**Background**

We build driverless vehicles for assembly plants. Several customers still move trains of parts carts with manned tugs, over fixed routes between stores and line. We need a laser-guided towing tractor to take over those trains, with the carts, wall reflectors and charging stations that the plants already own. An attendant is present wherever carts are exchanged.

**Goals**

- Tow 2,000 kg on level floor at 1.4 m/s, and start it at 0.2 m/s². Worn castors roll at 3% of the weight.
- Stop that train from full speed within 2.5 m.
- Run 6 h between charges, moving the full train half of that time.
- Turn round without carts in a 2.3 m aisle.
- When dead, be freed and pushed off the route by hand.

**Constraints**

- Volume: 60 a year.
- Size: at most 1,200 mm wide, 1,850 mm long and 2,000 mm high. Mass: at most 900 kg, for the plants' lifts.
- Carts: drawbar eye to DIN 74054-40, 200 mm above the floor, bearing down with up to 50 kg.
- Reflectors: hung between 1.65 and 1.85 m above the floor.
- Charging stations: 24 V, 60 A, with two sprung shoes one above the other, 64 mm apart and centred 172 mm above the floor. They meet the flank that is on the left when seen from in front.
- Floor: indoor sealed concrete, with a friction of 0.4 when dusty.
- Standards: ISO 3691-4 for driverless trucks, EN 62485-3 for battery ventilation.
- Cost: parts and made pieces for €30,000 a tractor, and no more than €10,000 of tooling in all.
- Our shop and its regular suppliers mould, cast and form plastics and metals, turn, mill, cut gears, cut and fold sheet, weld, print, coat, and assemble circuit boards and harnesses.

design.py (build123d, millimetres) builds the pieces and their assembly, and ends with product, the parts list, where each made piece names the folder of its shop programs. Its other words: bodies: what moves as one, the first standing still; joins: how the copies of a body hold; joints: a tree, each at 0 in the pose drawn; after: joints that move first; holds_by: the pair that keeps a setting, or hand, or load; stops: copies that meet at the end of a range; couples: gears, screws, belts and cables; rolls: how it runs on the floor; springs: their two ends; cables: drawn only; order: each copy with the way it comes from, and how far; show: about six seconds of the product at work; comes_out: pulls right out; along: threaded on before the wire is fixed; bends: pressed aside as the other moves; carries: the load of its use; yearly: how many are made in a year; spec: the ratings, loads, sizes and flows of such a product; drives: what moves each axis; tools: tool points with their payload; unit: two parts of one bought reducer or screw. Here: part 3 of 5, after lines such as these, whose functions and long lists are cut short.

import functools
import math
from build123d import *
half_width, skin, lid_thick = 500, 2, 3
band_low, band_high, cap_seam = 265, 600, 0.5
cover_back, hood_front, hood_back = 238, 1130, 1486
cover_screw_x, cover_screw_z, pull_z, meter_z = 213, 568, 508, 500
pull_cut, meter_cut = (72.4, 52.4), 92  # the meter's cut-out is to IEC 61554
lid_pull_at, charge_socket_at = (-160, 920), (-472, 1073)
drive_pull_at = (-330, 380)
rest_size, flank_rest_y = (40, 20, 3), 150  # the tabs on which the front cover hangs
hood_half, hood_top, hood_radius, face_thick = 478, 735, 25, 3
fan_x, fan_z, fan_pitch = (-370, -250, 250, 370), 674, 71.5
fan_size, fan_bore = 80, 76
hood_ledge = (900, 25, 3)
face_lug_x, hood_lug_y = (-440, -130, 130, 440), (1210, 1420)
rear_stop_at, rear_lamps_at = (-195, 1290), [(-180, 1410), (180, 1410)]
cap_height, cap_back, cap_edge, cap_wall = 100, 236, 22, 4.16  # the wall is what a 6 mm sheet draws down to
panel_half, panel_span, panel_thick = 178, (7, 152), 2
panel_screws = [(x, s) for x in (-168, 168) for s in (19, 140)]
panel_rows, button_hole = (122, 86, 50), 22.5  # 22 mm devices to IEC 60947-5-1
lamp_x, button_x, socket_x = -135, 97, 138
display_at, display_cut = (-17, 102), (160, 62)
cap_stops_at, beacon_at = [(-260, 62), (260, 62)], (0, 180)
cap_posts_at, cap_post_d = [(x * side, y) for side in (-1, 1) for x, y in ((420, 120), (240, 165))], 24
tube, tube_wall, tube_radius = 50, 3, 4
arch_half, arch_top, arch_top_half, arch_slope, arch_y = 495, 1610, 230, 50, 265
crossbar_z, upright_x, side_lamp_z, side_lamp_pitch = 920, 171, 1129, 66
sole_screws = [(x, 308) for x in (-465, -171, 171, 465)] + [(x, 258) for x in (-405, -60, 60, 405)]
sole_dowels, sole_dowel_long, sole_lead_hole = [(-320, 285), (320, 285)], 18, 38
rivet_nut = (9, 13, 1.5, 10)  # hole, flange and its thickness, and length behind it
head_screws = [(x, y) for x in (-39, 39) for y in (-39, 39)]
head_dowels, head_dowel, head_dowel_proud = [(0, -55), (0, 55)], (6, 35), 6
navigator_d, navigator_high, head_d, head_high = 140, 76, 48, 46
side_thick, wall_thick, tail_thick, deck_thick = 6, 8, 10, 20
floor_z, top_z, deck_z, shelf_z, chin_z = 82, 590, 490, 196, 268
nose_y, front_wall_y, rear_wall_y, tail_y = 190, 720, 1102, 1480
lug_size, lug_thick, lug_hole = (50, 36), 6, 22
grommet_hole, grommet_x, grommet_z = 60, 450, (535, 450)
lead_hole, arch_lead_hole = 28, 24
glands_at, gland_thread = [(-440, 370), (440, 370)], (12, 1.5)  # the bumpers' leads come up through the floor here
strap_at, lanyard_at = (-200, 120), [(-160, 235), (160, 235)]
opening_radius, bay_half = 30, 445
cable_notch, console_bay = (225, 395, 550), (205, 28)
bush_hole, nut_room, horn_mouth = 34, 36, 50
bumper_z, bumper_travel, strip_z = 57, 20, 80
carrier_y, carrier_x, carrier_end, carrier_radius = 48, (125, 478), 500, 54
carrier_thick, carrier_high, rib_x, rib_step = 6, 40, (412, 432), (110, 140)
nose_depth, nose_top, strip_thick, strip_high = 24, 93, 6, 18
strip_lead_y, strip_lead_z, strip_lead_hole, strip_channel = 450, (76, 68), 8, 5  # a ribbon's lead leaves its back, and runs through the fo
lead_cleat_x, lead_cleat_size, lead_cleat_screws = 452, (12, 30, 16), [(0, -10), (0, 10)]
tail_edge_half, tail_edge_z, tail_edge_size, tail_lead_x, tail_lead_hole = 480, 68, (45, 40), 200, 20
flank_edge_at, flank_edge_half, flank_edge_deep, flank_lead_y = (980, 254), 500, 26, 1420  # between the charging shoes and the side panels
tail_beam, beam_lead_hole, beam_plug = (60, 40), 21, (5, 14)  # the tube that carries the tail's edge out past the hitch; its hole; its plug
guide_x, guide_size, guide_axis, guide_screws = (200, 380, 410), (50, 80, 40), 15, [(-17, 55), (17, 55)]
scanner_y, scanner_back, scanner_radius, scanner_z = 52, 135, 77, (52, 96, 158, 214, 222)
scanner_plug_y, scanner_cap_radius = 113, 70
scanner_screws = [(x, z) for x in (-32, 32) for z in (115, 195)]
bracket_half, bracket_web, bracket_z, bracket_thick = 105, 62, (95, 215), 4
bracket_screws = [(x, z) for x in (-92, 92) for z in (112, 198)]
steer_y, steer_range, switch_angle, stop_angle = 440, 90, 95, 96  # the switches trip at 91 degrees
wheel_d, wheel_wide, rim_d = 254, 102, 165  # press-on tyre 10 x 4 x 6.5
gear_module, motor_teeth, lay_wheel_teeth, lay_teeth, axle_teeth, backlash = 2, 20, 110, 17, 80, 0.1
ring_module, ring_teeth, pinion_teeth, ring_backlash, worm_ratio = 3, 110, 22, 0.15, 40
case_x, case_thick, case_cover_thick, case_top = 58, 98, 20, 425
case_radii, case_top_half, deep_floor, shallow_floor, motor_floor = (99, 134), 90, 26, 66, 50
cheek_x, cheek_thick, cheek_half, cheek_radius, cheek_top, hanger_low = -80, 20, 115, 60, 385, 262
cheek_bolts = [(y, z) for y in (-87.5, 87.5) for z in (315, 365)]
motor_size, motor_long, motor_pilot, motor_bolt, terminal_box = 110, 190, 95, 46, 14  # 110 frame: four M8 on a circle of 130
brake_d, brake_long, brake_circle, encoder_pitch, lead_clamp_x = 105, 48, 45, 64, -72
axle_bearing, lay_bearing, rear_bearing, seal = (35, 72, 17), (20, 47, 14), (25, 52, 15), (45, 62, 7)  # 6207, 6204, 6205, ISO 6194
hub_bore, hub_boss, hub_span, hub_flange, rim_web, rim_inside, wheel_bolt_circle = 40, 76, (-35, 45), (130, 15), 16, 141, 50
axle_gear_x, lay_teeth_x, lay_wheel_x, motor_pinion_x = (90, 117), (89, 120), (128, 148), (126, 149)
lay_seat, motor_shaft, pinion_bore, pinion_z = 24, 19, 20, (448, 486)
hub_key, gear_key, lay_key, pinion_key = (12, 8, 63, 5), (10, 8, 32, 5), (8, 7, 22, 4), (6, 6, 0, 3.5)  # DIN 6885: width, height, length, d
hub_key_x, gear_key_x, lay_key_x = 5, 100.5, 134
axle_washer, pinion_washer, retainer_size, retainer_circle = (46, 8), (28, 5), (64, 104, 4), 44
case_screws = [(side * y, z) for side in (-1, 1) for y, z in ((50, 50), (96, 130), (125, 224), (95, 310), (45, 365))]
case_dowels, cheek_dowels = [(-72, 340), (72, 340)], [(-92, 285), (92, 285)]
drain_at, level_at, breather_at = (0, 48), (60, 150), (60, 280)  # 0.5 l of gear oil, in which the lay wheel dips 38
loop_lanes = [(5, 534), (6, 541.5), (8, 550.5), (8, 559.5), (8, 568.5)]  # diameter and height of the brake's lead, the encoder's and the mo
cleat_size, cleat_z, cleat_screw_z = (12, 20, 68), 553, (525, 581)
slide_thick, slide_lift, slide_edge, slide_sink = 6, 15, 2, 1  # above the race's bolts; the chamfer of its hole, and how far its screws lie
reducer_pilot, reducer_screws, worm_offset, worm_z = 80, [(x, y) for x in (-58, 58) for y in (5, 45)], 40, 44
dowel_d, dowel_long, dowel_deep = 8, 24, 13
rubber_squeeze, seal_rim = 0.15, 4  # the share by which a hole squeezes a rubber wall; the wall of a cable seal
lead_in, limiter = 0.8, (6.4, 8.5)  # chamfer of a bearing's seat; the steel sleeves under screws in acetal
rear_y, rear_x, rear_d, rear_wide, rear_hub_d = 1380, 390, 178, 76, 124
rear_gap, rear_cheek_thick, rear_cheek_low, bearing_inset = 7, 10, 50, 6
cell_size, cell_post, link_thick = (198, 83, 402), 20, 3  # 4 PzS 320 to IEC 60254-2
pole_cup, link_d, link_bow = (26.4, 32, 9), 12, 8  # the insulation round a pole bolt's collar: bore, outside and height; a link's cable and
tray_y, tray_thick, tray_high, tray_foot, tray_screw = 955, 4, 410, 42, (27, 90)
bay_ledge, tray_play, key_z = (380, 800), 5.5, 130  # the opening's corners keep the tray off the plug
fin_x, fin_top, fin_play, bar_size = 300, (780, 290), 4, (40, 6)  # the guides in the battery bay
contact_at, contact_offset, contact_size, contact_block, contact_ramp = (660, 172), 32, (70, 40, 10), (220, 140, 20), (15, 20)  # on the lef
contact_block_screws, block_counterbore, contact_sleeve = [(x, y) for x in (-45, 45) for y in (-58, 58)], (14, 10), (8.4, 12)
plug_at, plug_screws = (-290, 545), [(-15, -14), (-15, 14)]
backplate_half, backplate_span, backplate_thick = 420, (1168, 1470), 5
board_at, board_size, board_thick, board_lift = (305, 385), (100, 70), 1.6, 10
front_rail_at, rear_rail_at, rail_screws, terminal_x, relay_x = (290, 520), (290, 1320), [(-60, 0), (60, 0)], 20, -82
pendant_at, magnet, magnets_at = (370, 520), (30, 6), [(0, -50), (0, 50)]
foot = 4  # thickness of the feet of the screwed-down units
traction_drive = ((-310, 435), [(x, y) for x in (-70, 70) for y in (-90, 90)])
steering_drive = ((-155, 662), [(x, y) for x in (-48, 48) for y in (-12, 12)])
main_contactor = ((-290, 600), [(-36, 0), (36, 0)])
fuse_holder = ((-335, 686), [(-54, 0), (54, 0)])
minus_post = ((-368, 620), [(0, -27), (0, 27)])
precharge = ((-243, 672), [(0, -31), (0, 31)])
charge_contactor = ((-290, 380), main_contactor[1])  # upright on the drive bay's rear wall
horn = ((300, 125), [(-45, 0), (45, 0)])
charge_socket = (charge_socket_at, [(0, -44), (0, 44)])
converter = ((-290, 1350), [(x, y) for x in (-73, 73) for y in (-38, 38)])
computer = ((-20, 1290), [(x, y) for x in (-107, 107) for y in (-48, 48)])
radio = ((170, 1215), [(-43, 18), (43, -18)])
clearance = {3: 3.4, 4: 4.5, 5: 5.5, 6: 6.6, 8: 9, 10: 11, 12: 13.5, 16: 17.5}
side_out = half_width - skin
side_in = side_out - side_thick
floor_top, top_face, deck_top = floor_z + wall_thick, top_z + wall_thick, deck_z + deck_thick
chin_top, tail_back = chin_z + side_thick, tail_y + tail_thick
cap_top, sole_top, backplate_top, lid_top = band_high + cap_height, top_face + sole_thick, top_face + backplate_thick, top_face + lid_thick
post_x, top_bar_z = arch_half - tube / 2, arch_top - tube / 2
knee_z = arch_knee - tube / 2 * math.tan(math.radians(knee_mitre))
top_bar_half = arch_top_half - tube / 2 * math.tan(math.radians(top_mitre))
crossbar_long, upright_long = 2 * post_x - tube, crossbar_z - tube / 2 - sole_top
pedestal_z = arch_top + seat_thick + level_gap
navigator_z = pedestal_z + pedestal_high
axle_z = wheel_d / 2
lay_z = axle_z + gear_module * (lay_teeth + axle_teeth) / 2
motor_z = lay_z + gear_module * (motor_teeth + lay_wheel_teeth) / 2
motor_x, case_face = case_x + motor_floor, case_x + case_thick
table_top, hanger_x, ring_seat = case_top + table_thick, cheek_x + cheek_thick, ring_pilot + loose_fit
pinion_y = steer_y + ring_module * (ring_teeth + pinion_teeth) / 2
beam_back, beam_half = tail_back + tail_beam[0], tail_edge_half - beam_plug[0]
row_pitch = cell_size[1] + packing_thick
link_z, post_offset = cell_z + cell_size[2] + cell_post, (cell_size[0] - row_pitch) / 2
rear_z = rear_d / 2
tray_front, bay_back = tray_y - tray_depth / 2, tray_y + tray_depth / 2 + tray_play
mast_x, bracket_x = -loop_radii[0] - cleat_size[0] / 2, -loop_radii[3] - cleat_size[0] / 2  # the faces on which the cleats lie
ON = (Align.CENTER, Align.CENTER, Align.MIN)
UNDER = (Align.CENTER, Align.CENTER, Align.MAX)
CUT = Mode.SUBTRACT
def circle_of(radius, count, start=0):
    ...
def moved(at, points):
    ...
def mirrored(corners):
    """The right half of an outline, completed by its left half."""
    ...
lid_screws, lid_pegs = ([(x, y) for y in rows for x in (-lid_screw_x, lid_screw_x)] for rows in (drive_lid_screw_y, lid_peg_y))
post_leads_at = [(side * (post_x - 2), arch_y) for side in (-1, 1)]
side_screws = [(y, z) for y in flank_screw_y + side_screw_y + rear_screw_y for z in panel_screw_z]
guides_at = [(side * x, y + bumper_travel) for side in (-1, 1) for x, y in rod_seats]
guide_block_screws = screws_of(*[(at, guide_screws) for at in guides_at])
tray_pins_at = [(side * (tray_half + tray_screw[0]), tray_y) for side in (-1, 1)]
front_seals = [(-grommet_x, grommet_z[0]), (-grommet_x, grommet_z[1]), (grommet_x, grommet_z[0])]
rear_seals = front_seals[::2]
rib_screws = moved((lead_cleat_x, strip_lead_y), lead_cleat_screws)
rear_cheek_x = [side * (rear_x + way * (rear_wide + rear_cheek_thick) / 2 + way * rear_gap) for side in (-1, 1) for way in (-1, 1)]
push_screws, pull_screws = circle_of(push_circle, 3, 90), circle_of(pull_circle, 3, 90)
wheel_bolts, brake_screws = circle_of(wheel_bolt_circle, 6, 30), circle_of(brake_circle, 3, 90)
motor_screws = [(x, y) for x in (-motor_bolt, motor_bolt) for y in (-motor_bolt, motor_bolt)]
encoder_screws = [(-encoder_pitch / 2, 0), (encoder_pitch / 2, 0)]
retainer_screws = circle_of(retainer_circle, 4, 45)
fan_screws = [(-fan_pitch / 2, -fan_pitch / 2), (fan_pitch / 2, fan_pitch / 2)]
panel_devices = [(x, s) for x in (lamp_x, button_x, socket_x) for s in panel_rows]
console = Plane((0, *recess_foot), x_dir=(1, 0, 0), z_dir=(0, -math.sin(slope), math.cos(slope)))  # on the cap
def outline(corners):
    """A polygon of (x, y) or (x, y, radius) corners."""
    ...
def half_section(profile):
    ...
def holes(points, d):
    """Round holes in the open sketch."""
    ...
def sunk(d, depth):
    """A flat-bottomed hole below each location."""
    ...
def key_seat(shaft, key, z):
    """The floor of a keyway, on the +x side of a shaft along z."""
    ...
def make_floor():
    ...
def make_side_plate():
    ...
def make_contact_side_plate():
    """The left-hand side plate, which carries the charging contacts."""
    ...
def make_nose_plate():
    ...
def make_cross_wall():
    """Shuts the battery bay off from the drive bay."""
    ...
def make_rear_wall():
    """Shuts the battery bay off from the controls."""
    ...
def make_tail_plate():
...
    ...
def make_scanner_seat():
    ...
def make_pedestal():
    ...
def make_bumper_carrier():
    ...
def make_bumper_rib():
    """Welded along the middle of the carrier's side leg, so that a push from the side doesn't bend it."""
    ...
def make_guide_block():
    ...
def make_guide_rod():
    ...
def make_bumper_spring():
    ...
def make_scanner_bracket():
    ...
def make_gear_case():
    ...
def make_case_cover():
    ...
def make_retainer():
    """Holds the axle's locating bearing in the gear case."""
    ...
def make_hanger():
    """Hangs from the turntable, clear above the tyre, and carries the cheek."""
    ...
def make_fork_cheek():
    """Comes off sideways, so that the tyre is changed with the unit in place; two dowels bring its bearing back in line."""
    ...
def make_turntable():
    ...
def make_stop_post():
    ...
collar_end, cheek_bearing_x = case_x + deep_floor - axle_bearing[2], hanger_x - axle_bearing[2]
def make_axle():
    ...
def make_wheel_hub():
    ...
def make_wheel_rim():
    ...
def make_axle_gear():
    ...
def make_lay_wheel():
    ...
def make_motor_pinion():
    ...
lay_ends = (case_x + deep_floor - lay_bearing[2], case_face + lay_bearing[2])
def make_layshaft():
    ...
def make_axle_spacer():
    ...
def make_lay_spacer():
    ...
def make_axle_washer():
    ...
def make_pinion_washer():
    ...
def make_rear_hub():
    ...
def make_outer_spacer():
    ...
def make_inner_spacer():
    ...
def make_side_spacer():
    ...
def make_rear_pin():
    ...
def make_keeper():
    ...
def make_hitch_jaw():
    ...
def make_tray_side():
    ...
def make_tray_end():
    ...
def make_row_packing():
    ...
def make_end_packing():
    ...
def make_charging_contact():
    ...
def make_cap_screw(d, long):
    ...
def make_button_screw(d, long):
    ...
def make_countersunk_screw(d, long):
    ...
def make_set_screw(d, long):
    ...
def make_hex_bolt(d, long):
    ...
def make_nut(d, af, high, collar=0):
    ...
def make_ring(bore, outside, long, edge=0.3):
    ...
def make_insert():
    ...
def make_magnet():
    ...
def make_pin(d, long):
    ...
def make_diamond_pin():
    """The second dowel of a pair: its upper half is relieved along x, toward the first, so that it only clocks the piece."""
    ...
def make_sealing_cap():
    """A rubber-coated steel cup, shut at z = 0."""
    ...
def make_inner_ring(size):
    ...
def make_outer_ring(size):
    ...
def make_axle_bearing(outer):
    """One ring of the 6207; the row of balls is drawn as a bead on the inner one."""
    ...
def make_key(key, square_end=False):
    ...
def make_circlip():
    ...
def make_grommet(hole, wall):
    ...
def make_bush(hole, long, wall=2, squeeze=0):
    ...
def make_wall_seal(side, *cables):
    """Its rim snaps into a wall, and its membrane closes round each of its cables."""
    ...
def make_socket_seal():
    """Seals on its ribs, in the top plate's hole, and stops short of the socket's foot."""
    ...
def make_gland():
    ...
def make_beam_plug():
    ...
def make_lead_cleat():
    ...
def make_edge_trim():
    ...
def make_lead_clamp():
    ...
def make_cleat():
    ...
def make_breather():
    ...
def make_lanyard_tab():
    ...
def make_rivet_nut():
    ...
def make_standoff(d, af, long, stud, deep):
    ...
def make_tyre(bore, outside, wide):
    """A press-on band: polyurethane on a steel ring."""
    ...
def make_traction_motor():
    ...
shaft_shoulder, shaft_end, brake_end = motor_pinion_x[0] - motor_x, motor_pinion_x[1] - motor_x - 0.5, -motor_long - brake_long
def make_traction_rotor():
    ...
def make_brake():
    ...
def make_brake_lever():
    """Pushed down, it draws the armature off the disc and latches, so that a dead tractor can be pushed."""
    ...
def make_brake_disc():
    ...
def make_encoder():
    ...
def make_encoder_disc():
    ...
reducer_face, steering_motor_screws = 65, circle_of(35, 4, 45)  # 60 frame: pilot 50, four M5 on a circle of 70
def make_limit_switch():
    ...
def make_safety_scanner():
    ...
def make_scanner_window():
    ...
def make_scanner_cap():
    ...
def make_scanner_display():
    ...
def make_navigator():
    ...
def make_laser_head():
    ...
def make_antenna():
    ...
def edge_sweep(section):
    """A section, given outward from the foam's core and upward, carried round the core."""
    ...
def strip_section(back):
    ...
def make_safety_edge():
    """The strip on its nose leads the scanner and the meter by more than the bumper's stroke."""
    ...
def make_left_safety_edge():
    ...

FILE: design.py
def make_contact_strip():
    with BuildPart() as strip:
        add(edge_sweep(strip_section(nose_depth)))
    return strip.part


def make_tail_edge():
    """Stops the tractor at a foot or a leg before the hitch reaches it."""
    deep, half = tail_edge_size[0], tail_edge_size[1] / 2
    with BuildPart() as edge:
        extrude(Plane.YZ * outline([(0, -half), (deep - 5, -half, 10), (deep, -strip_high / 2), (deep, strip_high / 2), (deep - 5, half, 10), (0, half)]), tail_edge_half, both=True)
    return edge.part


def make_tail_strip():
    with BuildPart() as strip:
        extrude(Plane.YZ * strip_section(tail_edge_size[0]), tail_edge_half, both=True)
    return strip.part


def make_flank_edge():
    """Carries the strip that stops the tractor when it turns against somebody beside it."""
    half = strip_high / 2
    with BuildPart() as edge:
        extrude(Plane.YZ * outline([(0, -half), (flank_edge_deep, -half), (flank_edge_deep, half), (0, half)]), flank_edge_half, both=True)
    return edge.part


def make_flank_strip():
    with BuildPart() as strip:
        extrude(Plane.YZ * strip_section(flank_edge_deep), flank_edge_half, both=True)
    return strip.part


def catches(spots, sheet):
    """Sprung arms in the walls of a unit that snaps into a sheet; a spot is (x, y, the way the wall faces)."""
    for x, y, way in spots:
        with Locations(Pos(x, y, -sheet) * Rot(0, 0, way)):
            with Locations((-1.5, 0, 1)):
                Box(3, 14, 15, align=UNDER, mode=CUT)
            add(Solid.extrude((Plane.XZ.offset(-6) * outline([(-1.2, 0), (-1.2, -15), (0, -15), (0, -5), (0.8, 0)])).face(), (0, -12, 0)))


def make_pull(sheet):
    wide, high = pull_cut[0] - 0.4, pull_cut[1] - 0.4
    with BuildPart() as pull:
        with BuildSketch():
            RectangleRounded(80, 60, 3)
        extrude(amount=2.5)
        with BuildSketch():
            RectangleRounded(wide, high, 3)
        extrude(amount=-24)
        with BuildSketch(Plane.YZ):
            add(outline([(-22, 3), (-22, 0), (-4, -21, 14), (23, -21, 3), (23, -3), (19, -3), (19, 3)]))  # the scoop, with a lip for the fingers
        extrude(amount=wide / 2 - 4, both=True, mode=CUT)
        catches([(wide / 2, 0, 0), (-wide / 2, 0, 180)], sheet)
    return pull.part


def make_meter():
    body = meter_cut - 0.6
    with BuildPart() as meter:
        with BuildSketch():
            RectangleRounded(98, 98, 4)
        extrude(amount=24)
        with BuildSketch():
            RectangleRounded(body, body, 2)
        extrude(amount=-45)
        with Locations((0, 0, 24)):
            Box(84, 84, 1, align=UNDER, mode=CUT)
        with Locations((0, 0, 21)):
            Box(86, 86, 2, align=ON, mode=CUT)
        catches([(side * body / 2, y, 90 - 90 * side) for side in (-1, 1) for y in (-24, 24)], skin)
    return meter.part


def make_meter_face():
    with BuildPart() as face:
        with Locations((0, 0, 21)):
            Box(86, 86, 2, align=ON)
        with Locations((0, 24, 23)):
            Box(60, 20, 0.6, align=UNDER, mode=CUT)  # digits' window
        with Locations((0, -26, 23)), GridLocations(18, 1, 4, 1):
            Box(11, 8, 0.8, align=ON)  # keys
    return face.part


display_keys = [(x, -20) for x in (-52, -26, 0, 26, 52)]


def make_display():
    wide, high = display_cut[0] - 0.6, display_cut[1] - 0.6
    with BuildPart() as display:
        with BuildSketch():
            RectangleRounded(172, 72, 4)
        extrude(amount=5)
        with BuildSketch():
            RectangleRounded(wide, high, 2)
        extrude(amount=-32)
        with Locations((0, 20, 5)):
            Box(158, 20, 1.5, align=UNDER, mode=CUT)
        with Locations((0, -1, 5)):
            Box(80, 16, 1, align=UNDER, mode=CUT)  # text window
        catches([(wide / 2, 0, 0), (-wide / 2, 0, 180)], panel_thick)
    return display.part


def make_display_window():
    with BuildPart() as screen:
        with Locations((0, 20, 3.5)):
            Box(158, 20, 1, align=ON)
    return screen.part


def make_display_key():
    with BuildPart() as key:
        with BuildSketch():
            RectangleRounded(16, 11, 3)
        extrude(amount=1.5)
    return key.part


device_stem = [(11, 0), (11, -16), (10, -16), (10, -42), (0, -42)]  # M22 x 1.5, and the contact block behind it


def make_pilot_lamp():
    with BuildPart() as lamp:
        revolve(Plane.XZ * outline([(0, 12), (12, 12, 6), (12, 4), (14.5, 4), (14.5, 0)] + device_stem), Axis.Z)
    return lamp.part


def make_push_button():
    with BuildPart() as button:
        revolve(half_section([(0, 10), (11, 10, 1), (11, 7), (12, 7), (12, 9), (14.5, 9, 1), (14.5, 0)] + device_stem), Axis.Z)
    return button.part


def make_key_switch():
    with BuildPart() as switch:
        revolve(half_section([(0, 12), (9, 12, 1), (9, 8), (14.5, 8, 2), (14.5, 0)] + device_stem), Axis.Z)
        with Locations((0, 0, 12)):
            Box(2, 10, 6, align=UNDER, mode=CUT)
    return switch.part


def make_panel_socket():
    with BuildPart() as receptacle:
        revolve(half_section([(0, 4), (8, 4), (8, 11), (10, 11, 0.5), (10, 3), (14.5, 3, 0.5), (14.5, 0)] + device_stem), Axis.Z)
        with Locations((0, 7.5, 4)):
            Box(3, 3, 6, align=ON)  # key
    return receptacle.part


plug_outlet = (30, 19)  # reach and height of the angled plug's outlet


def make_pendant_plug():
    with BuildPart() as plug:
        revolve(half_section([(0, 28), (10, 28, 2), (10, 15), (12.5, 15, 1), (12.5, 4), (10, 4), (10, 11), (0, 11)]), Axis.Z)
        with Locations(Plane((0, 0, plug_outlet[1]), z_dir=(1, 0, 0))):
            Cylinder(6.5, plug_outlet[0], align=ON)
    return plug.part


def make_stop_switch():
    with BuildPart() as switch:
        revolve(half_section([(0, 22), (9, 22), (9, 10), (14.5, 8, 1), (14.5, 0)] + device_stem), Axis.Z)
    return switch.part


def make_stop_head():
    with BuildPart() as head:
        revolve(Plane.XZ * outline([(0, 22), (17, 22), (17, 32, 4), (8, 35, 12), (0, 35)]), Axis.Z)
    return head.part


def make_ring_nut():
    with BuildPart() as nut:
        with BuildSketch():
            Circle(14)
            holes(circle_of(14.5, 8), 3)
            holes([(0, 0)], 22)
        extrude(amount=6)
    return nut.part


def make_beacon_base():
    with BuildPart() as base:
        revolve(half_section([(0, 46), (36, 46), (36, 38), (33, 34), (33, 14), (40, 8), (40, 0), (11, 0), (11, -16), (0, -16)]), Axis.Z)
    return base.part


def make_beacon_body():
    with BuildPart() as body:
        revolve(half_section([(0, 46), (38, 46, 2), (38, 81), (0, 81)]), Axis.Z)
    return body.part


def make_beacon_lens():
    with BuildPart() as lens:
        revolve(Plane.XZ * outline([(36.5, 81), (39, 81), (38, 158, 34), (0, 158), (0, 155.5), (35.5, 155.5, 31.5)]), Axis.Z)
    return lens.part


def make_side_lamp():
    with BuildPart() as lamp:
        with BuildSketch(Plane.XZ):
            with BuildLine():
                Polyline((-43, 4), (-43, 0), (43, 0), (43, 4))
                ThreePointArc((43, 4), (0, 13), (-43, 4))
            make_face()
        extrude(amount=14, both=True)
        with Locations((-side_lamp_pitch / 2, 0, 13), (side_lamp_pitch / 2, 0, 13)):
            CounterBoreHole(clearance[3] / 2, 3.5, 10)
    return lamp.part


def make_rear_lamp():
    with BuildPart() as lamp:
        with BuildSketch():
            SlotOverall(112, 46)
        extrude(amount=20)
        fillet(lamp.edges().group_by(Axis.Z)[-1], 12)
        Cylinder(11, 16, align=UNDER)
    return lamp.part


def make_fan():
    with BuildPart() as fan:
        with BuildSketch():
            RectangleRounded(fan_size, fan_size, 4)
            holes([(0, 0)], fan_bore)
            holes(fan_screws, 4)
            holes([(-x, y) for x, y in fan_screws], 4.3)
        extrude(amount=-25)
        Cylinder(16, 25, align=UNDER)
        with Locations((0, 0, -23.5)):
            Box(78, 4, 3)
            Box(4, 78, 3)
        with Locations((0, 0, -11)), PolarLocations(25, 7):
            Box(23, 22, 1.2, rotation=(40, 0, 0))
    return fan.part


def make_fan_guard():
    with BuildPart() as guard:
        with BuildSketch():
            RectangleRounded(fan_size + 2, fan_size + 2, 5)
            holes([(0, 0)], 72)
            holes(fan_screws, clearance[4])
        extrude(amount=2)
        revolve(Plane.XZ * outline([(36, 1), (38, 1), (37, 12, 9), (0, 14), (0, 12), (35.1, 10.1, 7)]), Axis.Z)
        with Locations(*[(0, y, 12) for y in (-18, -9, 0, 9, 18)]):
            Box(44, 5, 8, mode=CUT)
    return guard.part


def make_pendant():
    with BuildPart() as pendant:
        with BuildSketch():
            RectangleRounded(76, 170, 16)
        extrude(amount=34)
        fillet(pendant.edges().group_by(Axis.Z)[-1], 8)
        with Locations((0, 10, 34)), GridLocations(28, 32, 2, 4):
            Cylinder(9, 4, align=ON)
        with Locations(Plane((0, -85, 16), z_dir=(0, -1, 0))):
            Cylinder(7, 16, align=ON)
        with Locations(*magnets_at):
            Cylinder(magnet[0] / 2 + 0.05, magnet[1], align=ON, mode=CUT)
    return pendant.part


def make_strap():
    with BuildPart() as strap:
        with BuildSketch():
            add(outline(mirrored([(12.5, -strap_at[1]), (12.5, 14, 4)])))
            holes([(0, 0)], clearance[6])
        extrude(amount=3)
    return strap.part


# ======== Bought electrics
def unit_foot(unit, wide, long):
    with BuildSketch() as sketch:
        RectangleRounded(wide, long, 4)
        holes(unit[1], clearance[5])
    return sketch.sketch


def make_traction_drive():
    with BuildPart() as drive:
        extrude(unit_foot(traction_drive, 160, 200), foot)
        with BuildSketch():
            RectangleRounded(150, 164, 10)
        extrude(amount=62)
        chamfer(drive.edges().group_by(Axis.Z)[-1], 4)
        with Locations((-50, 88, 35), (5, 88, 35), (50, 88, 35)):
            Box(24, 24, 24)  # B-, B+ and the outlet to the steering drive
        with Locations((77, 45, loop_lanes[3][1] - deck_top)):
            Box(10, 18, 27)  # motor
        with Locations((77, 66, loop_lanes[1][1] - deck_top), (77, -66, 25)):
            Box(10, 16, 16)  # encoder and CAN sockets
        with Locations((28, 85, 14)):
            Box(14, 10, 14)  # socket of the logic supply
    return drive.part


def make_steering_drive():
    with BuildPart() as drive:
        extrude(unit_foot(steering_drive, 110, 90), foot)
        Box(82, 90, 54, align=ON)
        with Locations((44, 34, 44)):
            Box(8, 22, 16)  # motor and encoder sockets
        with Locations((0, 0, 54)), GridLocations(10, 1, 7, 1):
            Box(5, 90, 8, align=UNDER, mode=CUT)
        with Locations((37, 0, 54)):
            Box(8, 14, 2, align=ON)  # socket of the logic supply
    return drive.part


def make_contactor():
    with BuildPart() as contactor:
        extrude(unit_foot(main_contactor, 88, 40), foot)
        Cylinder(23, 24, align=ON)  # coil
        with Locations((0, 0, 22)):
            Box(54, 44, 40, align=ON)
        with Locations(Plane((-15, 0, 35), z_dir=(0, 1, 0))):
            Cylinder(8, 64)  # the main contacts' studs
    return contactor.part


def make_precharge():
    with BuildPart() as unit:
        extrude(unit_foot(precharge, 44, 78), foot)
        Box(44, 48, 40, align=ON)
        chamfer(unit.edges().group_by(Axis.Z)[-1], 2)
    return unit.part


def make_fuse_holder():
    with BuildPart() as holder:
        extrude(unit_foot(fuse_holder, 124, 54), foot)
        Box(92, 50, 22, align=ON)
        Box(34, 46, 40, align=ON)  # the fuses' cover
        with Locations((-30, -12), (-30, 13), (30, 0)):
            Cylinder(10, 58, align=ON)  # booted studs: battery, charging, drives
    return holder.part


def make_minus_post():
    with BuildPart() as post:
        extrude(unit_foot(minus_post, 38, 70), foot)
        Cylinder(17, 18, align=ON)
        Cylinder(11, 58, align=ON)
    return post.part


def make_horn():
    with BuildPart() as sounder:
        extrude(unit_foot(horn, 106, 76), foot)
        revolve(half_section([(0, 0), (35, 0), (35, 30, 3), (22, 30), (22, 50, 2), (0, 50)]), Axis.Z)
        Cone(24, 6, 22, align=ON, mode=CUT)
    return sounder.part


def make_charge_socket():
    with BuildPart() as inlet:
        extrude(unit_foot(charge_socket, 52, 106), foot)
        with BuildSketch():
            RectangleRounded(52, 72, 5)
        extrude(amount=42)
        chamfer(inlet.edges().group_by(Axis.Z)[-1], 3)
        with Locations(Plane((-26, 0, 23), x_dir=(0, 1, 0), z_dir=(-1, 0, 0))), Locations((-14, 0), (14, 0)):
            Box(24, 22, 20, align=UNDER, mode=CUT)
    return inlet.part


def make_converter():
    with BuildPart() as unit:
        extrude(unit_foot(converter, 160, 100), foot)
        Box(132, 100, 45, align=ON)
        with Locations((0, 0, 45)), GridLocations(12, 1, 10, 1):
            Box(7, 100, 9, align=UNDER, mode=CUT)
    return unit.part


def make_computer():
    with BuildPart() as unit:
        extrude(unit_foot(computer, 230, 130), foot)
        Box(200, 130, 60, align=ON)
        with Locations((0, 0, 60)), GridLocations(12, 1, 16, 1):
            Box(8, 130, 10, align=UNDER, mode=CUT)
    return unit.part


def make_radio():
    with BuildPart() as unit:
        extrude(unit_foot(radio, 100, 60), foot)
        Box(72, 60, 28, align=ON)
        chamfer(unit.edges().group_by(Axis.Z)[-1], 2)
    return unit.part


rail_high, terminal_high = 7.5, 42  # top-hat rail 35 x 7.5 to IEC 60715
blade_fuse, branch_fuses, branch_fuse_pitch, branch_fuses_x = (3.8, 11, 9), 4, 10, -57.5  # mini blade fuses to ISO 8820-3, one in each of a strip's first pairs of terminals


def make_rail(span, screws):
    with BuildPart() as rail:
        extrude(Plane.YZ.offset(span[0]) * outline(mirrored([(13.5, 0), (13.5, rail_high - 1), (17.5, rail_high - 1), (17.5, rail_high), (12.5, rail_high), (12.5, 1)])), span[1] - span[0], dir=(1, 0, 0))
        with Locations(*screws):
            Hole(clearance[5] / 2)
    return rail.part


def rail_unit(half, high):
    """The side view of a unit that snaps onto the rail, with a sprung hook under each lip."""
    return Plane.YZ * outline(mirrored([(17.6, rail_high), (17.6, rail_high - 1), (17, rail_high - 1), (18, 3), (19.2, 3), (19.2, rail_high + 12), (21.5, rail_high + 12), (21.5, rail_high), (half, rail_high), (half, high)]))


def make_terminals():
    with BuildPart() as block:
        extrude(rail_unit(28, terminal_high), 75, both=True)
        with Locations((0, 0, terminal_high)), GridLocations(5, 1, 29, 1):
            Box(0.6, 56, 2, align=UNDER, mode=CUT)
        with Locations((branch_fuses_x, 0, terminal_high)), GridLocations(branch_fuse_pitch, 1, branch_fuses, 1):
            Box(*blade_fuse, align=ON)
    return block.part


def make_safety_unit(wide):
    with BuildPart() as unit:
        extrude(rail_unit(48, 112), wide / 2, both=True)
        with Locations((0, -40, 112), (0, 40, 112)):
            Box(wide, 16, 16, align=UNDER, mode=CUT)
    return unit.part


def make_cell():
    long, wide, high = cell_size
    with BuildPart() as cell:
        Box(long, wide, high, align=ON)
        chamfer(cell.edges().group_by(Axis.Z)[0], 5)
        with Locations((0, 0, high)):
            Cylinder(17, 26, align=ON)  # filler plug
            with Locations((-post_offset, 0), (post_offset, 0)):
                Cylinder(14, cell_post, align=ON)
        with Locations((-post_offset, 0, high + cell_post), (post_offset, 0, high + cell_post)):
            sunk(10, 21)
    return cell.part


def make_pole_bolt():
    with BuildPart() as bolt:
        add(make_hex_bolt(10, 20))
        Cylinder(13, 4, align=ON)  # the insulating head's collar
    return bolt.part


def pole_cups():
    """At each location an eye for a pole bolt, moulded in up to the bolt's insulated head."""
    bore, outside, high = pole_cup
    Cylinder(outside / 2, high, align=ON)
    with Locations((0, 0, high)):
        sunk(bore, high - link_thick)
        sunk(clearance[10], high)


def make_cell_link():
    half, z = row_pitch / 2, link_d / 2 + 1
    with BuildPart() as link:
        with BuildLine() as cable:
            ThreePointArc((pole_cup[0] / 2 - half, 0, z), (0, 0, z + link_bow), (half - pole_cup[0] / 2, 0, z))
        with BuildSketch(Plane(cable.line @ 0, z_dir=cable.line % 0)):
            Circle(link_d / 2)
        sweep(path=cable.line)
        with Locations((-half, 0), (half, 0)):
            pole_cups()
            with Locations((0, 0, link_thick)):
                Cylinder(pole_cup[0] / 2, 2 * link_d, align=ON, mode=CUT)
    return link.part


def make_cable_lug():
    with BuildPart() as lug:
        with Locations(Plane((0, -44, 7.5), z_dir=(0, 1, 0))):
            Cylinder(7, 44 - pole_cup[0] / 2 - 0.5, align=ON)
        pole_cups()
    return lug.part


def make_charging_lug():
    with BuildPart() as lug:
        extrude(outline(mirrored([(6, -26), (12, -10), (12, 12, 10)])), link_thick)
        with Locations(Plane((0, -22, 7), z_dir=(0, -1, 0))):
            Cylinder(7, 22, align=ON)
        Hole(4.25)
    return lug.part


def make_plug_housing():
    with BuildPart() as housing:
        Box(80, 55, 26, align=ON)
        with Locations((25, 0, 13)):
            Box(30, 49, 18, mode=CUT)
        with Locations(*plug_screws):
            Hole(clearance[5] / 2)
    return housing.part


def make_battery_plug():
    with BuildPart() as plug:
        with Locations((25.5, 0, 13)):
            Box(29, 49, 18)
        with Locations((68, 0, 14)):
            Box(56, 55, 24)
    return plug.part


# ======== Places
UP, DOWN, LEFT, RIGHT, FRONT, BACK = (0, 0, 1), (0, 0, -1), (-1, 0, 0), (1, 0, 0), (0, -1, 0), (0, 1, 0)
SIDES = (-1, 1)


def facing(x, y, z, way):
    """A place whose z points that way."""
    return Plane((x, y, z), x_dir=BACK if way[0] else RIGHT, z_dir=way).location


def across(x, z, turn=0):
    """A place in the steered unit, with z along the axle."""
    return facing(x, steer_y, z, RIGHT) * Rot(0, 0, turn)


def either(side, z):
    """The right-hand piece as it is, or turned over to serve on the left."""
    return Pos(0, 0, z) * Rot(0, 90 - 90 * side, 0)


def rear_axle(side, along):
    """A place on a rear wheel's axis, so far outward from the hub's inner face."""
    return Plane((side * (rear_x - rear_wide / 2 + along), rear_y, rear_z), x_dir=(0, side, 0), z_dir=(side, 0, 0)).location


def on_panel(x, s, high=panel_thick):
    return Pos(0, 0, band_high) * console.location * Pos(x, s, high)


def panel_point(x, s, high):
    return tuple(on_panel(x, s, high).position)


lay_turn, motor_turn, pinion_turn = 90, 90 + 180 / motor_teeth, 90 + 180 / pinion_teeth  # the teeth mesh
keeper_along = -rear_gap - rear_cheek_thick
rear_bearings_along = (bearing_inset, rear_wide - bearing_inset - rear_bearing[2])
reducer_place = Pos(0, pinion_y, deck_top)
steering_motor_place = facing(reducer_face, pinion_y - worm_offset, deck_top + worm_z, LEFT)
washer_thick, pillar_high = 1.6, 24  # ISO 7089 M6 and M8; DIN 6334 M8
contact_face, charging_lug_x = -side_out - contact_block[2], -side_out + washer_thick + pillar_high
contact_sleeve_long, block_sleeve_long = contact_block[2] - contact_size[2], contact_block[2] - block_counterbore[1]

charge_contactor_place = facing(charge_contactor[0][0], front_wall_y, charge_contactor[0][1], FRONT)
cleat_places = [Pos(x, steer_y, cleat_z) for x in (mast_x, bracket_x)]
rest_places = [Pos(side * cover_screw_x, skin, chin_top) for side in SIDES] + [Pos(side * side_out, flank_rest_y, chin_top) * Rot(0, 0, 90 * side) for side in SIDES]
bar_places = [Pos(side * fin_x, bay_back, floor_top) for side in SIDES] + [Pos(side * bay_half, tray_y, floor_top) * Rot(0, 0, -90 * side) for side in SIDES]
flank_places = [Pos(side * side_out, *flank_edge_at) * Rot(0, 0, -90 * side) for side in SIDES]
oil_places = [across(case_face + case_cover_thick, 0) * Pos(*at) for at in (drain_at, level_at, breather_at)]
cell_x, cell_y = [(i - 1.5) * cell_size[0] for i in range(4)], [tray_y + j * row_pitch for j in (-1, 0, 1)]
link_places = [Pos(x + way * post_offset, tray_y - way * (-1) ** i * row_pitch / 2, link_z) * Rot(0, 0, 90) for i, x in enumerate(cell_x) for way in SIDES]
link_places += [Pos(x + cell_size[0] / 2, cell_y[0 if i % 2 else 2], link_z) for i, x in enumerate(cell_x[:3])]  # all twelve cells in series
battery_poles = [(cell_x[0] - post_offset, cell_y[0]), (cell_x[3] + post_offset, cell_y[0])]
lug_places = [facing(x, skin, top_z, BACK) for x in (-cover_screw_x, cover_screw_x)]
lug_places += [facing(x, hood_front + face_thick + lug_thick, top_face, FRONT) for x in face_lug_x]
lug_places += [facing(side * (hood_half - skin - lug_thick / 2) - lug_thick / 2, y, top_face, RIGHT) for side in SIDES for y in hood_lug_y]
lug_places += [Plane((-lug_thick / 2, tray_front, key_z), x_dir=UP, z_dir=RIGHT).location]  # keeps the battery from going in the wrong way round
seal_places = [facing(x, y + wall_thick, z, FRONT) for y, seals in ((front_wall_y, front_seals), (rear_wall_y, rear_seals)) for x, z in seals]
rib_top = bumper_z + carrier_thick / 2
stop_places = [Pos(x, y, cap_top) for x, y in cap_stops_at] + [Pos(*rear_stop_at, hood_top + 1.5)]
pendant_plug_place = on_panel(socket_x, panel_rows[1]) * Rot(0, 0, 50)
rail_places = [Pos(*front_rail_at, deck_top), Pos(*rear_rail_at, backplate_top)]

if __name__ == "__main__":
    skirt, wheel_cheek, lug = make_skirt(), make_wheel_cheek(), make_lug()
    side_panel, cap_post, arch_post, arch_brace, upright = make_side_panel(), make_cap_post(), make_arch_post(), make_arch_brace(), make_upright()
    carrier, guide_block, guide_rod, bumper_spring = make_bumper_carrier(), make_guide_block(), make_guide_rod(), make_bumper_spring()
    bumper_rib, contact_strip, stop_post, axle_end, pinion_end = make_bumper_rib(), make_contact_strip(), make_stop_post(), make_axle_washer(), make_pinion_washer()
    rear_hub, rear_tyre, rear_pin, keeper, circlip = make_rear_hub(), make_tyre(rear_hub_d, rear_d, rear_wide), make_rear_pin(), make_keeper(), make_circlip()
    outer_spacer, inner_spacer, side_spacer, hitch_jaw = make_outer_spacer(), make_inner_spacer(), make_side_spacer(), make_hitch_jaw()
    tray_side, tray_end, cell, cell_link, cable_lug, contact = make_tray_side(), make_tray_end(), make_cell(), make_cell_link(), make_cable_lug(), make_charging_contact()
    pull, pilot_lamp, push_button, panel_socket, display_key = make_pull(skin), make_pilot_lamp(), make_push_button(), make_panel_socket(), make_display_key()
    stop_switch, stop_head, ring_nut, side_lamp, rear_lamp = make_stop_switch(), make_stop_head(), make_ring_nut(), make_side_lamp(), make_rear_lamp()
    fan, fan_guard, terminals, contactor, limit_switch = make_fan(), make_fan_guard(), make_terminals(), make_contactor(), make_limit_switch()
    dowel, insert, standoff, plate_grommet = make_pin(dowel_d, dowel_long), make_insert(), make_standoff(3, 5.5, board_lift, 6, 7), make_grommet(grommet_hole, backplate_thick)
    lead_grommet, bush, arch_dowel, pendant_magnet = make_grommet(lead_hole, wall_thick), make_bush(bush_hole, wall_thick), make_pin(dowel_d, sole_dowel_long), make_magnet()
    pole_bolt, charging_lug, axle_outer, axle_inner = make_pole_bolt(), make_charging_lug(), make_axle_bearing(True), make_axle_bearing(False)
    battery_fin, guide_bar, tray_pin, cover_rest, lid_pull = make_battery_fin(), make_guide_bar(), make_tray_pin(), make_cover_rest(), make_pull(lid_thick)
    cleat, lanyard_end, scanner_dowel, push_screw = make_cleat(), make_lanyard_tab(), make_pin(*head_dowel), make_set_screw(6, 10)
    signal_seal, gland, end_plug = make_wall_seal(1, "trunk", "navigator", "antenna", "service", "angle encoder"), make_gland(), make_beam_plug()
    carrier_bush, lead_cleat, slide_post = make_bush(strip_lead_hole, carrier_thick, 1.5), make_lead_cleat(), make_standoff(5, 8, slide_lift, 8, 10)
    row_packing, end_packing, diamond_pin = make_row_packing(), make_end_packing(), make_diamond_pin()
    flank_edge, flank_strip = make_flank_edge(), make_flank_strip()
    cap_screw, button_screw, sunk_screw, hex_bolt = (functools.cache(make) for make in (make_cap_screw, make_button_screw, make_countersunk_screw, make_hex_bolt))
    nut, ring, inner_ring, outer_ring = (functools.cache(make) for make in (make_nut, make_ring, make_inner_ring, make_outer_ring))

    assembly = Compound(children=[
        Pos(0, 0, floor_z) * make_floor(),  # Floor-1
        facing(-side_out, 0, 0, RIGHT) * make_contact_side_plate(),  # Contact side plate-1
        facing(side_in, 0, 0, RIGHT) * make_side_plate(),  # Side plate-1
        facing(0, nose_y + wall_thick, 0, FRONT) * make_nose_plate(),  # Nose plate-1
        facing(0, front_wall_y + wall_thick, 0, FRONT) * make_cross_wall(),  # Cross wall-1
        facing(0, rear_wall_y + wall_thick, 0, FRONT) * make_rear_wall(),  # Rear wall-1
        facing(0, tail_back, 0, FRONT) * make_tail_plate(),  # Tail plate-1
        Pos(0, tail_back + tail_beam[0] / 2, tail_edge_z) * make_tail_beam(),  # Tail beam-1
        *[facing(side * beam_half, tail_back + tail_beam[0] / 2, tail_edge_z, (side, 0, 0)) * end_plug for side in SIDES],  # Beam plug
        Pos(0, 0, top_z) * make_top_plate(),  # Top plate-1
        Pos(0, 0, chin_z) * make_chin_plate(),  # Chin plate-1
        *[either(side, (floor_top + chin_z) / 2) * skirt for side in SIDES],  # Skirt
        Pos(0, 0, deck_top) * make_drive_deck(),  # Drive deck-1
        Pos(0, 0, deck_top - wall_thick) * make_power_wing(),  # Power wing-1
        Pos(0, 0, deck_top - wall_thick) * make_control_wing(),  # Control wing-1
        Pos(0, 0, shelf_z) * make_shelf(),  # Shelf-1
        *[facing(x - rear_cheek_thick / 2, 0, 0, RIGHT) * wheel_cheek for x in rear_cheek_x],  # Wheel cheek
        *[place * lug for place in lug_places],  # Lug
        *[facing(side * fin_x - side_thick / 2, 0, 0, RIGHT) * battery_fin for side in SIDES],  # Battery fin
        *[place * guide_bar for place in bar_places],  # Guide bar
        *[Pos(x, y, floor_top) * tray_pin for x, y in tray_pins_at],  # Tray pin
        seal_places[0] * make_wall_seal(-1, "plus", "minus", "traction encoder", "control plus", "control minus"),  # Power seal-1
        seal_places[1] * make_wall_seal(-1, "charge plus", "charge minus"),  # Charging seal-1
        seal_places[3] * make_wall_seal(-1, "traction encoder", "control plus", "control minus", "pilot"),  # Control seal-1
        *[place * signal_seal for place in seal_places[2::2]],  # Signal seal
        Pos(*charge_socket_at, top_z) * make_socket_seal(),  # Socket seal-1
        *[Pos(x, y, floor_top) * gland for x, y in glands_at],  # Gland
        *[Pos(x, y, top_z) * lead_grommet for x, y in cap_stops_at],  # Lead grommet
        Pos(0, scanner_plug_y, chin_z) * make_grommet(lead_hole, side_thick),  # Chin grommet-1
        *[Pos(x, y, top_z) * bush for x, y in post_leads_at],  # Lead bush
        facing(tail_lead_x, tail_y, tail_edge_z, BACK) * make_bush(tail_lead_hole, beam_back - tail_y, squeeze=rubber_squeeze),  # Tail bush-1
        Pos((cable_notch[0] + cable_notch[1]) / 2, nose_y + wall_thick / 2, cable_notch[2]) * make_edge_trim(),  # Edge trim-1

        Pos(0, 0, band_low) * make_front_cover(),  # Front cover-1
        *[place * cover_rest for place in rest_places],  # Cover rest
        *[facing(x, 0, cover_screw_z, FRONT) * button_screw(6, 10) for x in (-cover_screw_x, cover_screw_x)],  # Front screw
        *[facing(x, 0, 0, RIGHT) * side_panel for x in (-half_width, side_out)],  # Side panel
        Pos(0, 0, band_low) * make_rear_panel(),  # Rear panel-1
        *[facing(side * half_width, y, z, (side, 0, 0)) * button_screw(6, 10) for side in SIDES for y, z in side_screws],  # Cover screw
        *[facing(x, 0, pull_z, FRONT) * pull for x in (-cover_screw_x, cover_screw_x)],  # Pull
        *[Pos(x, y, lid_top) * lid_pull for x, y in (lid_pull_at, drive_pull_at)],  # Lid pull
        facing(0, 0, meter_z, FRONT) * make_meter(),  # Meter-1
        facing(0, 0, meter_z, FRONT) * make_meter_face(),  # Meter face-1
        Pos(0, 0, top_face) * make_drive_lid(),  # Drive lid-1
        Pos(0, 0, top_face) * make_battery_lid(),  # Battery lid-1
        *[Pos(x, y, lid_top) * button_screw(6, 10) for x, y in lid_screws],  # Lid screw
        *[Pos(x, y, top_face) * cap_screw(6, 8) for x, y in lid_pegs],  # Lid peg
        make_rear_hood(),  # Rear hood-1
        facing(0, hood_back + skin, 0, FRONT) * make_hood_back(),  # Hood back-1
        *[facing(side * hood_half, y, top_face + lug_hole, (side, 0, 0)) * button_screw(6, 10) for side in SIDES for y in hood_lug_y],  # Hood screw
        facing(0, hood_front + face_thick, 0, FRONT) * make_hood_face(),  # Hood face-1
        Pos(0, hood_front + face_thick, hood_top - skin - hood_ledge[2]) * make_hood_ledge(),  # Hood ledge-1
        *[facing(x, hood_front, top_face + lug_hole, FRONT) * button_screw(6, 10) for x in face_lug_x],  # Face screw
        *[facing(x, hood_front + face_thick, fan_z, FRONT) * fan for x in fan_x],  # Fan
        *[facing(x, hood_front, fan_z, FRONT) * fan_guard for x in fan_x],  # Fan guard
        *[facing(x + dx, hood_front - 2, fan_z + dz, FRONT) * button_screw(4, 16) for x in fan_x for dx, dz in fan_screws],  # Fan screw
        *[Pos(x, y, hood_top) * rear_lamp for x, y in rear_lamps_at],  # Rear lamp
        Pos(*rear_stop_at, hood_top) * ring(button_hole, 60, 1.5),  # Stop collar-1
        *[facing(x, y, hood_top - skin, DOWN) * ring_nut for x, y in rear_lamps_at + [rear_stop_at]],  # Hood nut

        Pos(0, 0, band_high) * make_cap(),  # Cap-1
        *[Pos(x, y, top_face) * cap_post for x, y in cap_posts_at],  # Cap post
        *[facing(x, y, top_face, DOWN) * insert for x, y in cap_posts_at],  # Cap insert
        *[facing(x, y, top_z, DOWN) * cap_screw(6, 20) for x, y in cap_posts_at],  # Cap screw
        on_panel(0, 0, 0) * make_control_panel(),  # Control panel-1
        *[on_panel(x, s) * button_screw(4, 12) for x, s in panel_screws],  # Panel screw
        *[on_panel(x, s, -cap_wall) * Rot(180, 0, 0) * nut(4, 7, 3.2, 1.8) for x, s in panel_screws],  # Panel nut
        on_panel(*display_at) * make_display(),  # Display-1
        on_panel(*display_at) * make_display_window(),  # Display window-1
        *[on_panel(x, s, panel_thick + 5) * display_key for x, s in moved(display_at, display_keys)],  # Display key
        on_panel(lamp_x, panel_rows[0]) * pilot_lamp,  # Green lamp-1
        on_panel(lamp_x, panel_rows[1]) * pilot_lamp,  # Amber lamp-1
        on_panel(lamp_x, panel_rows[2]) * pilot_lamp,  # Red lamp-1
        *[on_panel(button_x, s) * push_button for s in panel_rows[::2]],  # Black button
        on_panel(button_x, panel_rows[1]) * push_button,  # White button-1
        on_panel(socket_x, panel_rows[0]) * make_key_switch(),  # Key switch-1
        on_panel(socket_x, panel_rows[1]) * panel_socket,  # Pendant socket-1
        pendant_plug_place * make_pendant_plug(),  # Pendant plug-1
        on_panel(socket_x, panel_rows[2]) * panel_socket,  # Service socket-1
        *[on_panel(x, s, 0) * Rot(180, 0, 0) * ring_nut for x, s in panel_devices],  # Device nut
        *[place * stop_switch for place in stop_places],  # Stop switch
        *[place * stop_head for place in stop_places],  # Stop head
        Pos(*beacon_at, cap_top) * make_beacon_base(),  # Beacon base-1
        Pos(*beacon_at, cap_top) * make_beacon_body(),  # Beacon body-1
        Pos(*beacon_at, cap_top) * make_beacon_lens(),  # Beacon lens-1
        *[facing(x, y, cap_top - cap_wall, DOWN) * ring_nut for x, y in cap_stops_at + [beacon_at]],  # Cap nut
        Pos(*pendant_at, lid_top) * make_pendant(),  # Pendant-1
        *[Pos(x, y, lid_top) * pendant_magnet for x, y in moved(pendant_at, magnets_at)],  # Magnet

        Pos(0, 0, top_face) * make_arch_sole(),  # Arch sole-1
        *[Pos(side * post_x, arch_y, sole_top) * Rot(0, 0, 90 - 90 * side) * arch_post for side in SIDES],  # Arch post
        *[Pos(side * post_x, arch_y, knee_z) * Rot(0, 0, 90 - 90 * side) * Rot(0, arch_slope - 90, 0) * arch_brace for side in SIDES],  # Arch brace
        Pos(top_bar_half, arch_y, top_bar_z) * Rot(0, -90, 0) * make_arch_top(),  # Arch top-1
        facing(-crossbar_long / 2, arch_y, crossbar_z, RIGHT) * make_crossbar(),  # Crossbar-1
        *[Pos(side * upright_x, arch_y, sole_top) * upright for side in SIDES],  # Upright
        Pos(0, arch_y, arch_top) * make_scanner_seat(),  # Scanner seat-1
        Pos(0, arch_y, arch_top - tube_wall) * make_grommet(arch_lead_hole, tube_wall),  # Arch grommet-1
        *[Pos(x, y, sole_top) * cap_screw(8, 20) for x, y in sole_screws],  # Arch screw
        *[Pos(x, y, top_z) * arch_dowel for x, y in sole_dowels],  # Arch dowel
        Pos(0, arch_y, pedestal_z) * make_pedestal(),  # Pedestal-1
        *[facing(x, arch_y + y, pedestal_z - 10, DOWN) * push_screw for x, y in push_screws],  # Push screw
        *[facing(x, arch_y + y, arch_top, DOWN) * cap_screw(6, 20) for x, y in pull_screws],  # Pull screw
        *[Pos(x, arch_y + y, navigator_z + head_dowel_proud - head_dowel[1]) * scanner_dowel for x, y in head_dowels],  # Scanner dowel
        Pos(0, arch_y, navigator_z) * make_navigator(),  # Navigation scanner-1
        Pos(0, arch_y, navigator_z + navigator_high) * make_laser_head(),  # Laser head-1
        *[facing(x, arch_y + y, pedestal_z, DOWN) * cap_screw(6, 35) for x, y in head_screws],  # Pedestal screw
        Pos(0, arch_y, arch_top - tube) * make_rivet_nut(),  # Rivet nut-1
        facing(0, arch_y, arch_top - tube - rivet_nut[2], DOWN) * make_antenna(),  # Antenna-1
        *[facing(side * arch_half, arch_y, side_lamp_z, (side, 0, 0)) * Rot(0, 0, 90) * side_lamp for side in SIDES],  # Side lamp
        *[facing(side * (arch_half + 3), arch_y, side_lamp_z + way * side_lamp_pitch / 2, (side, 0, 0)) * button_screw(3, 6) for side in SIDES for way in SIDES],  # Lamp screw

        *[either(side, bumper_z) * carrier for side in SIDES],  # Bumper carrier
        *[either(side, bumper_z) * bumper_rib for side in SIDES],  # Bumper rib
        *[facing(side * (carrier_x[1] - carrier_thick), strip_lead_y, strip_lead_z[1], (side, 0, 0)) * carrier_bush for side in SIDES],  # Carrier bush
        *[Pos(side * lead_cleat_x, strip_lead_y, rib_top) * lead_cleat for side in SIDES],  # Lead cleat
        *[facing(side * x, y, rib_top - carrier_thick, DOWN) * button_screw(4, 20) for side in SIDES for x, y in rib_screws],  # Rib screw
        make_left_safety_edge(),  # Left safety edge-1
        make_safety_edge(),  # Safety edge-1
        *[either(side, strip_z) * contact_strip for side in SIDES],  # Contact strip
        Pos(0, beam_back, tail_edge_z) * make_tail_edge(),  # Tail edge-1
        Pos(0, beam_back, tail_edge_z) * make_tail_strip(),  # Tail strip-1
        *[place * flank_edge for place in flank_places],  # Flank edge
        *[place * flank_strip for place in flank_places],  # Flank strip
        *[facing(side * side_in, flank_lead_y, flank_edge_at[1], (side, 0, 0)) * carrier_bush for side in SIDES],  # Flank bush
        *[Pos(x, y, floor_z - guide_size[2]) * guide_block for x, y in guides_at],  # Guide block
        *[Pos(x, y, floor_z - guide_size[2]) * ring(*limiter, guide_size[2], 0.2) for x, y in guide_block_screws],  # Guide sleeve
        *[facing(x, y, floor_z - guide_size[2], DOWN) * ring(6.4, 12, washer_thick) for x, y in guide_block_screws],  # Guide washer
        *[facing(x, y, floor_z - guide_size[2] - washer_thick, DOWN) * cap_screw(6, 50) for x, y in guide_block_screws],  # Guide screw
        *[facing(x, y - bumper_travel, bumper_z, BACK) * guide_rod for x, y in guides_at],  # Guide rod
        *[facing(x, y - bumper_travel, bumper_z, BACK) * bumper_spring for x, y in guides_at],  # Bumper spring
        *[facing(x, y - bumper_travel - carrier_thick, bumper_z, FRONT) * sunk_screw(6, 20) for x, y in guides_at],  # Rod screw
        make_scanner_bracket(),  # Scanner bracket-1
        Pos(0, scanner_y, 0) * make_safety_scanner(),  # Safety scanner-1
        Pos(0, scanner_y, 0) * make_scanner_window(),  # Scanner window-1
        Pos(0, scanner_y, 0) * make_scanner_cap(),  # Scanner cap-1
        Pos(0, scanner_y, 0) * make_scanner_display(),  # Scanner display-1
        *[facing(x, scanner_back + bracket_thick, z, BACK) * cap_screw(6, 12) for x, z in scanner_screws],  # Scanner screw
        *[facing(x, nose_y - bracket_thick, z, FRONT) * cap_screw(6, 12) for x, z in bracket_screws],  # Bracket screw

        across(case_x, 0) * make_gear_case(),  # Gear case-1
        across(case_face, 0) * make_case_cover(),  # Case cover-1
        *[across(case_face + case_cover_thick, 0) * Pos(y, z) * cap_screw(6, 35) for y, z in case_screws],  # Case screw
        *[place * ring(10.2, 16, 1, 0.1) for place in oil_places],  # Sealing ring
        *[place * Pos(0, 0, 1) * hex_bolt(10, 16) for place in oil_places[:2]],  # Filler plug
        oil_places[2] * Pos(0, 0, 1) * make_breather(),  # Breather-1
        across(case_face - dowel_long / 2, 0) * Pos(*case_dowels[0]) * dowel,  # Case dowel-1
        across(case_face - dowel_long / 2, 0) * Pos(*case_dowels[1]) * diamond_pin,  # Diamond pin-1
        across(case_x, lay_z) * make_sealing_cap(),  # Sealing cap-1
        across(cheek_x, 0) * make_fork_cheek(),  # Fork cheek-1
        across(hanger_x, 0) * make_hanger(),  # Hanger-1
        *[facing(cheek_x, steer_y + y, z, LEFT) * cap_screw(12, 40) for y, z in cheek_bolts],  # Cheek bolt
        across(hanger_x - dowel_long / 2, 0) * Pos(*cheek_dowels[0]) * dowel,  # Cheek dowel-1
        across(hanger_x + dowel_long / 2, 0) * Pos(*cheek_dowels[1]) * Rot(180, 0, 0) * diamond_pin,  # Diamond pin-2
        across(case_x + deep_floor + retainer_size[2], axle_z) * make_retainer(),  # Retainer-1
        *[across(case_x + deep_floor + retainer_size[2], axle_z) * Pos(y, z) * sunk_screw(5, 12) for y, z in retainer_screws],  # Retainer screw
        across(case_x + 1, axle_z) * ring(*seal),  # Axle seal-1
        *[across(x, axle_z) * axle_outer for x in (collar_end, cheek_bearing_x)],  # Axle bearing outer
        *[across(x, axle_z) * axle_inner for x in (collar_end, cheek_bearing_x)],  # Axle bearing inner
        across(0, axle_z) * make_axle(),  # Axle-1
        across(0, axle_z) * key_seat(hub_bore, hub_key, hub_key_x).location * make_key(hub_key),  # Hub key-1
        across(0, axle_z) * key_seat(axle_bearing[0], gear_key, gear_key_x).location * make_key(gear_key, True),  # Gear key-1
        across(0, axle_z) * make_wheel_hub(),  # Wheel hub-1
        across(0, axle_z) * make_wheel_rim(),  # Wheel rim-1
        across(0, axle_z) * make_tyre(rim_d, wheel_d, wheel_wide),  # Drive tyre-1
        *[facing(-rim_web / 2, steer_y + y, axle_z + z, LEFT) * cap_screw(10, 30) for y, z in wheel_bolts],  # Wheel bolt
        across(hanger_x, axle_z) * make_axle_spacer(),  # Axle spacer-1
        across(0, axle_z) * make_axle_gear(),  # Axle gear-1
        *[place * axle_end for place in (across(axle_gear_x[1], axle_z), facing(cheek_bearing_x, steer_y, axle_z, LEFT))],  # Axle washer
        *[place * Pos(0, 0, axle_washer[1]) * sunk_screw(10, 30) for place in (across(axle_gear_x[1], axle_z), facing(cheek_bearing_x, steer_y, axle_z, LEFT))],  # Axle screw
        *[across(x, lay_z) * outer_ring(lay_bearing) for x in (lay_ends[0], case_face)],  # Lay bearing outer
        *[across(x, lay_z) * inner_ring(lay_bearing) for x in (lay_ends[0], case_face)],  # Lay bearing inner
        across(0, lay_z, lay_turn) * make_layshaft(),  # Layshaft-1
        across(0, lay_z, lay_turn) * key_seat(lay_seat, lay_key, lay_key_x).location * make_key(lay_key),  # Lay key-1
        across(0, lay_z, lay_turn) * make_lay_wheel(),  # Lay wheel-1
        across(lay_wheel_x[1], lay_z) * make_lay_spacer(),  # Lay spacer-1
        across(motor_x, motor_z) * make_traction_motor(),  # Traction motor-1
        across(motor_x, motor_z, motor_turn) * make_traction_rotor(),  # Traction rotor-1
        Pos(lead_clamp_x, steer_y, motor_z + motor_size / 2) * make_lead_clamp(),  # Lead clamp-1
        *[facing(motor_x - 12, steer_y + y, motor_z + z, LEFT) * cap_screw(8, 25) for y, z in motor_screws],  # Motor screw
        across(0, motor_z, motor_turn) * make_motor_pinion(),  # Motor pinion-1
        *[place * pinion_end for place in (across(motor_pinion_x[1], motor_z), facing(0, pinion_y, pinion_z[0], DOWN))],  # Pinion washer
        *[place * Pos(0, 0, pinion_washer[1]) * sunk_screw(6, 20) for place in (across(motor_pinion_x[1], motor_z), facing(0, pinion_y, pinion_z[0], DOWN))],  # Pinion screw
        across(motor_x - motor_long, motor_z) * make_brake(),  # Brake-1
        across(motor_x - motor_long, motor_z) * make_brake_disc(),  # Brake disc-1
        across(motor_x - motor_long, motor_z) * make_brake_lever(),  # Brake lever-1
        *[facing(motor_x + brake_end, steer_y + y, motor_z + z, LEFT) * cap_screw(5, 55) for y, z in brake_screws],  # Brake screw
        across(motor_x + brake_end, motor_z) * make_encoder(),  # Encoder-1
        across(motor_x + brake_end, motor_z) * make_encoder_disc(),  # Encoder disc-1
        *[facing(motor_x + brake_end - 3, steer_y + y, motor_z + z, LEFT) * cap_screw(3, 8) for y, z in encoder_screws],  # Encoder screw
        Pos(0, steer_y, table_top) * make_turntable(),  # Turntable-1
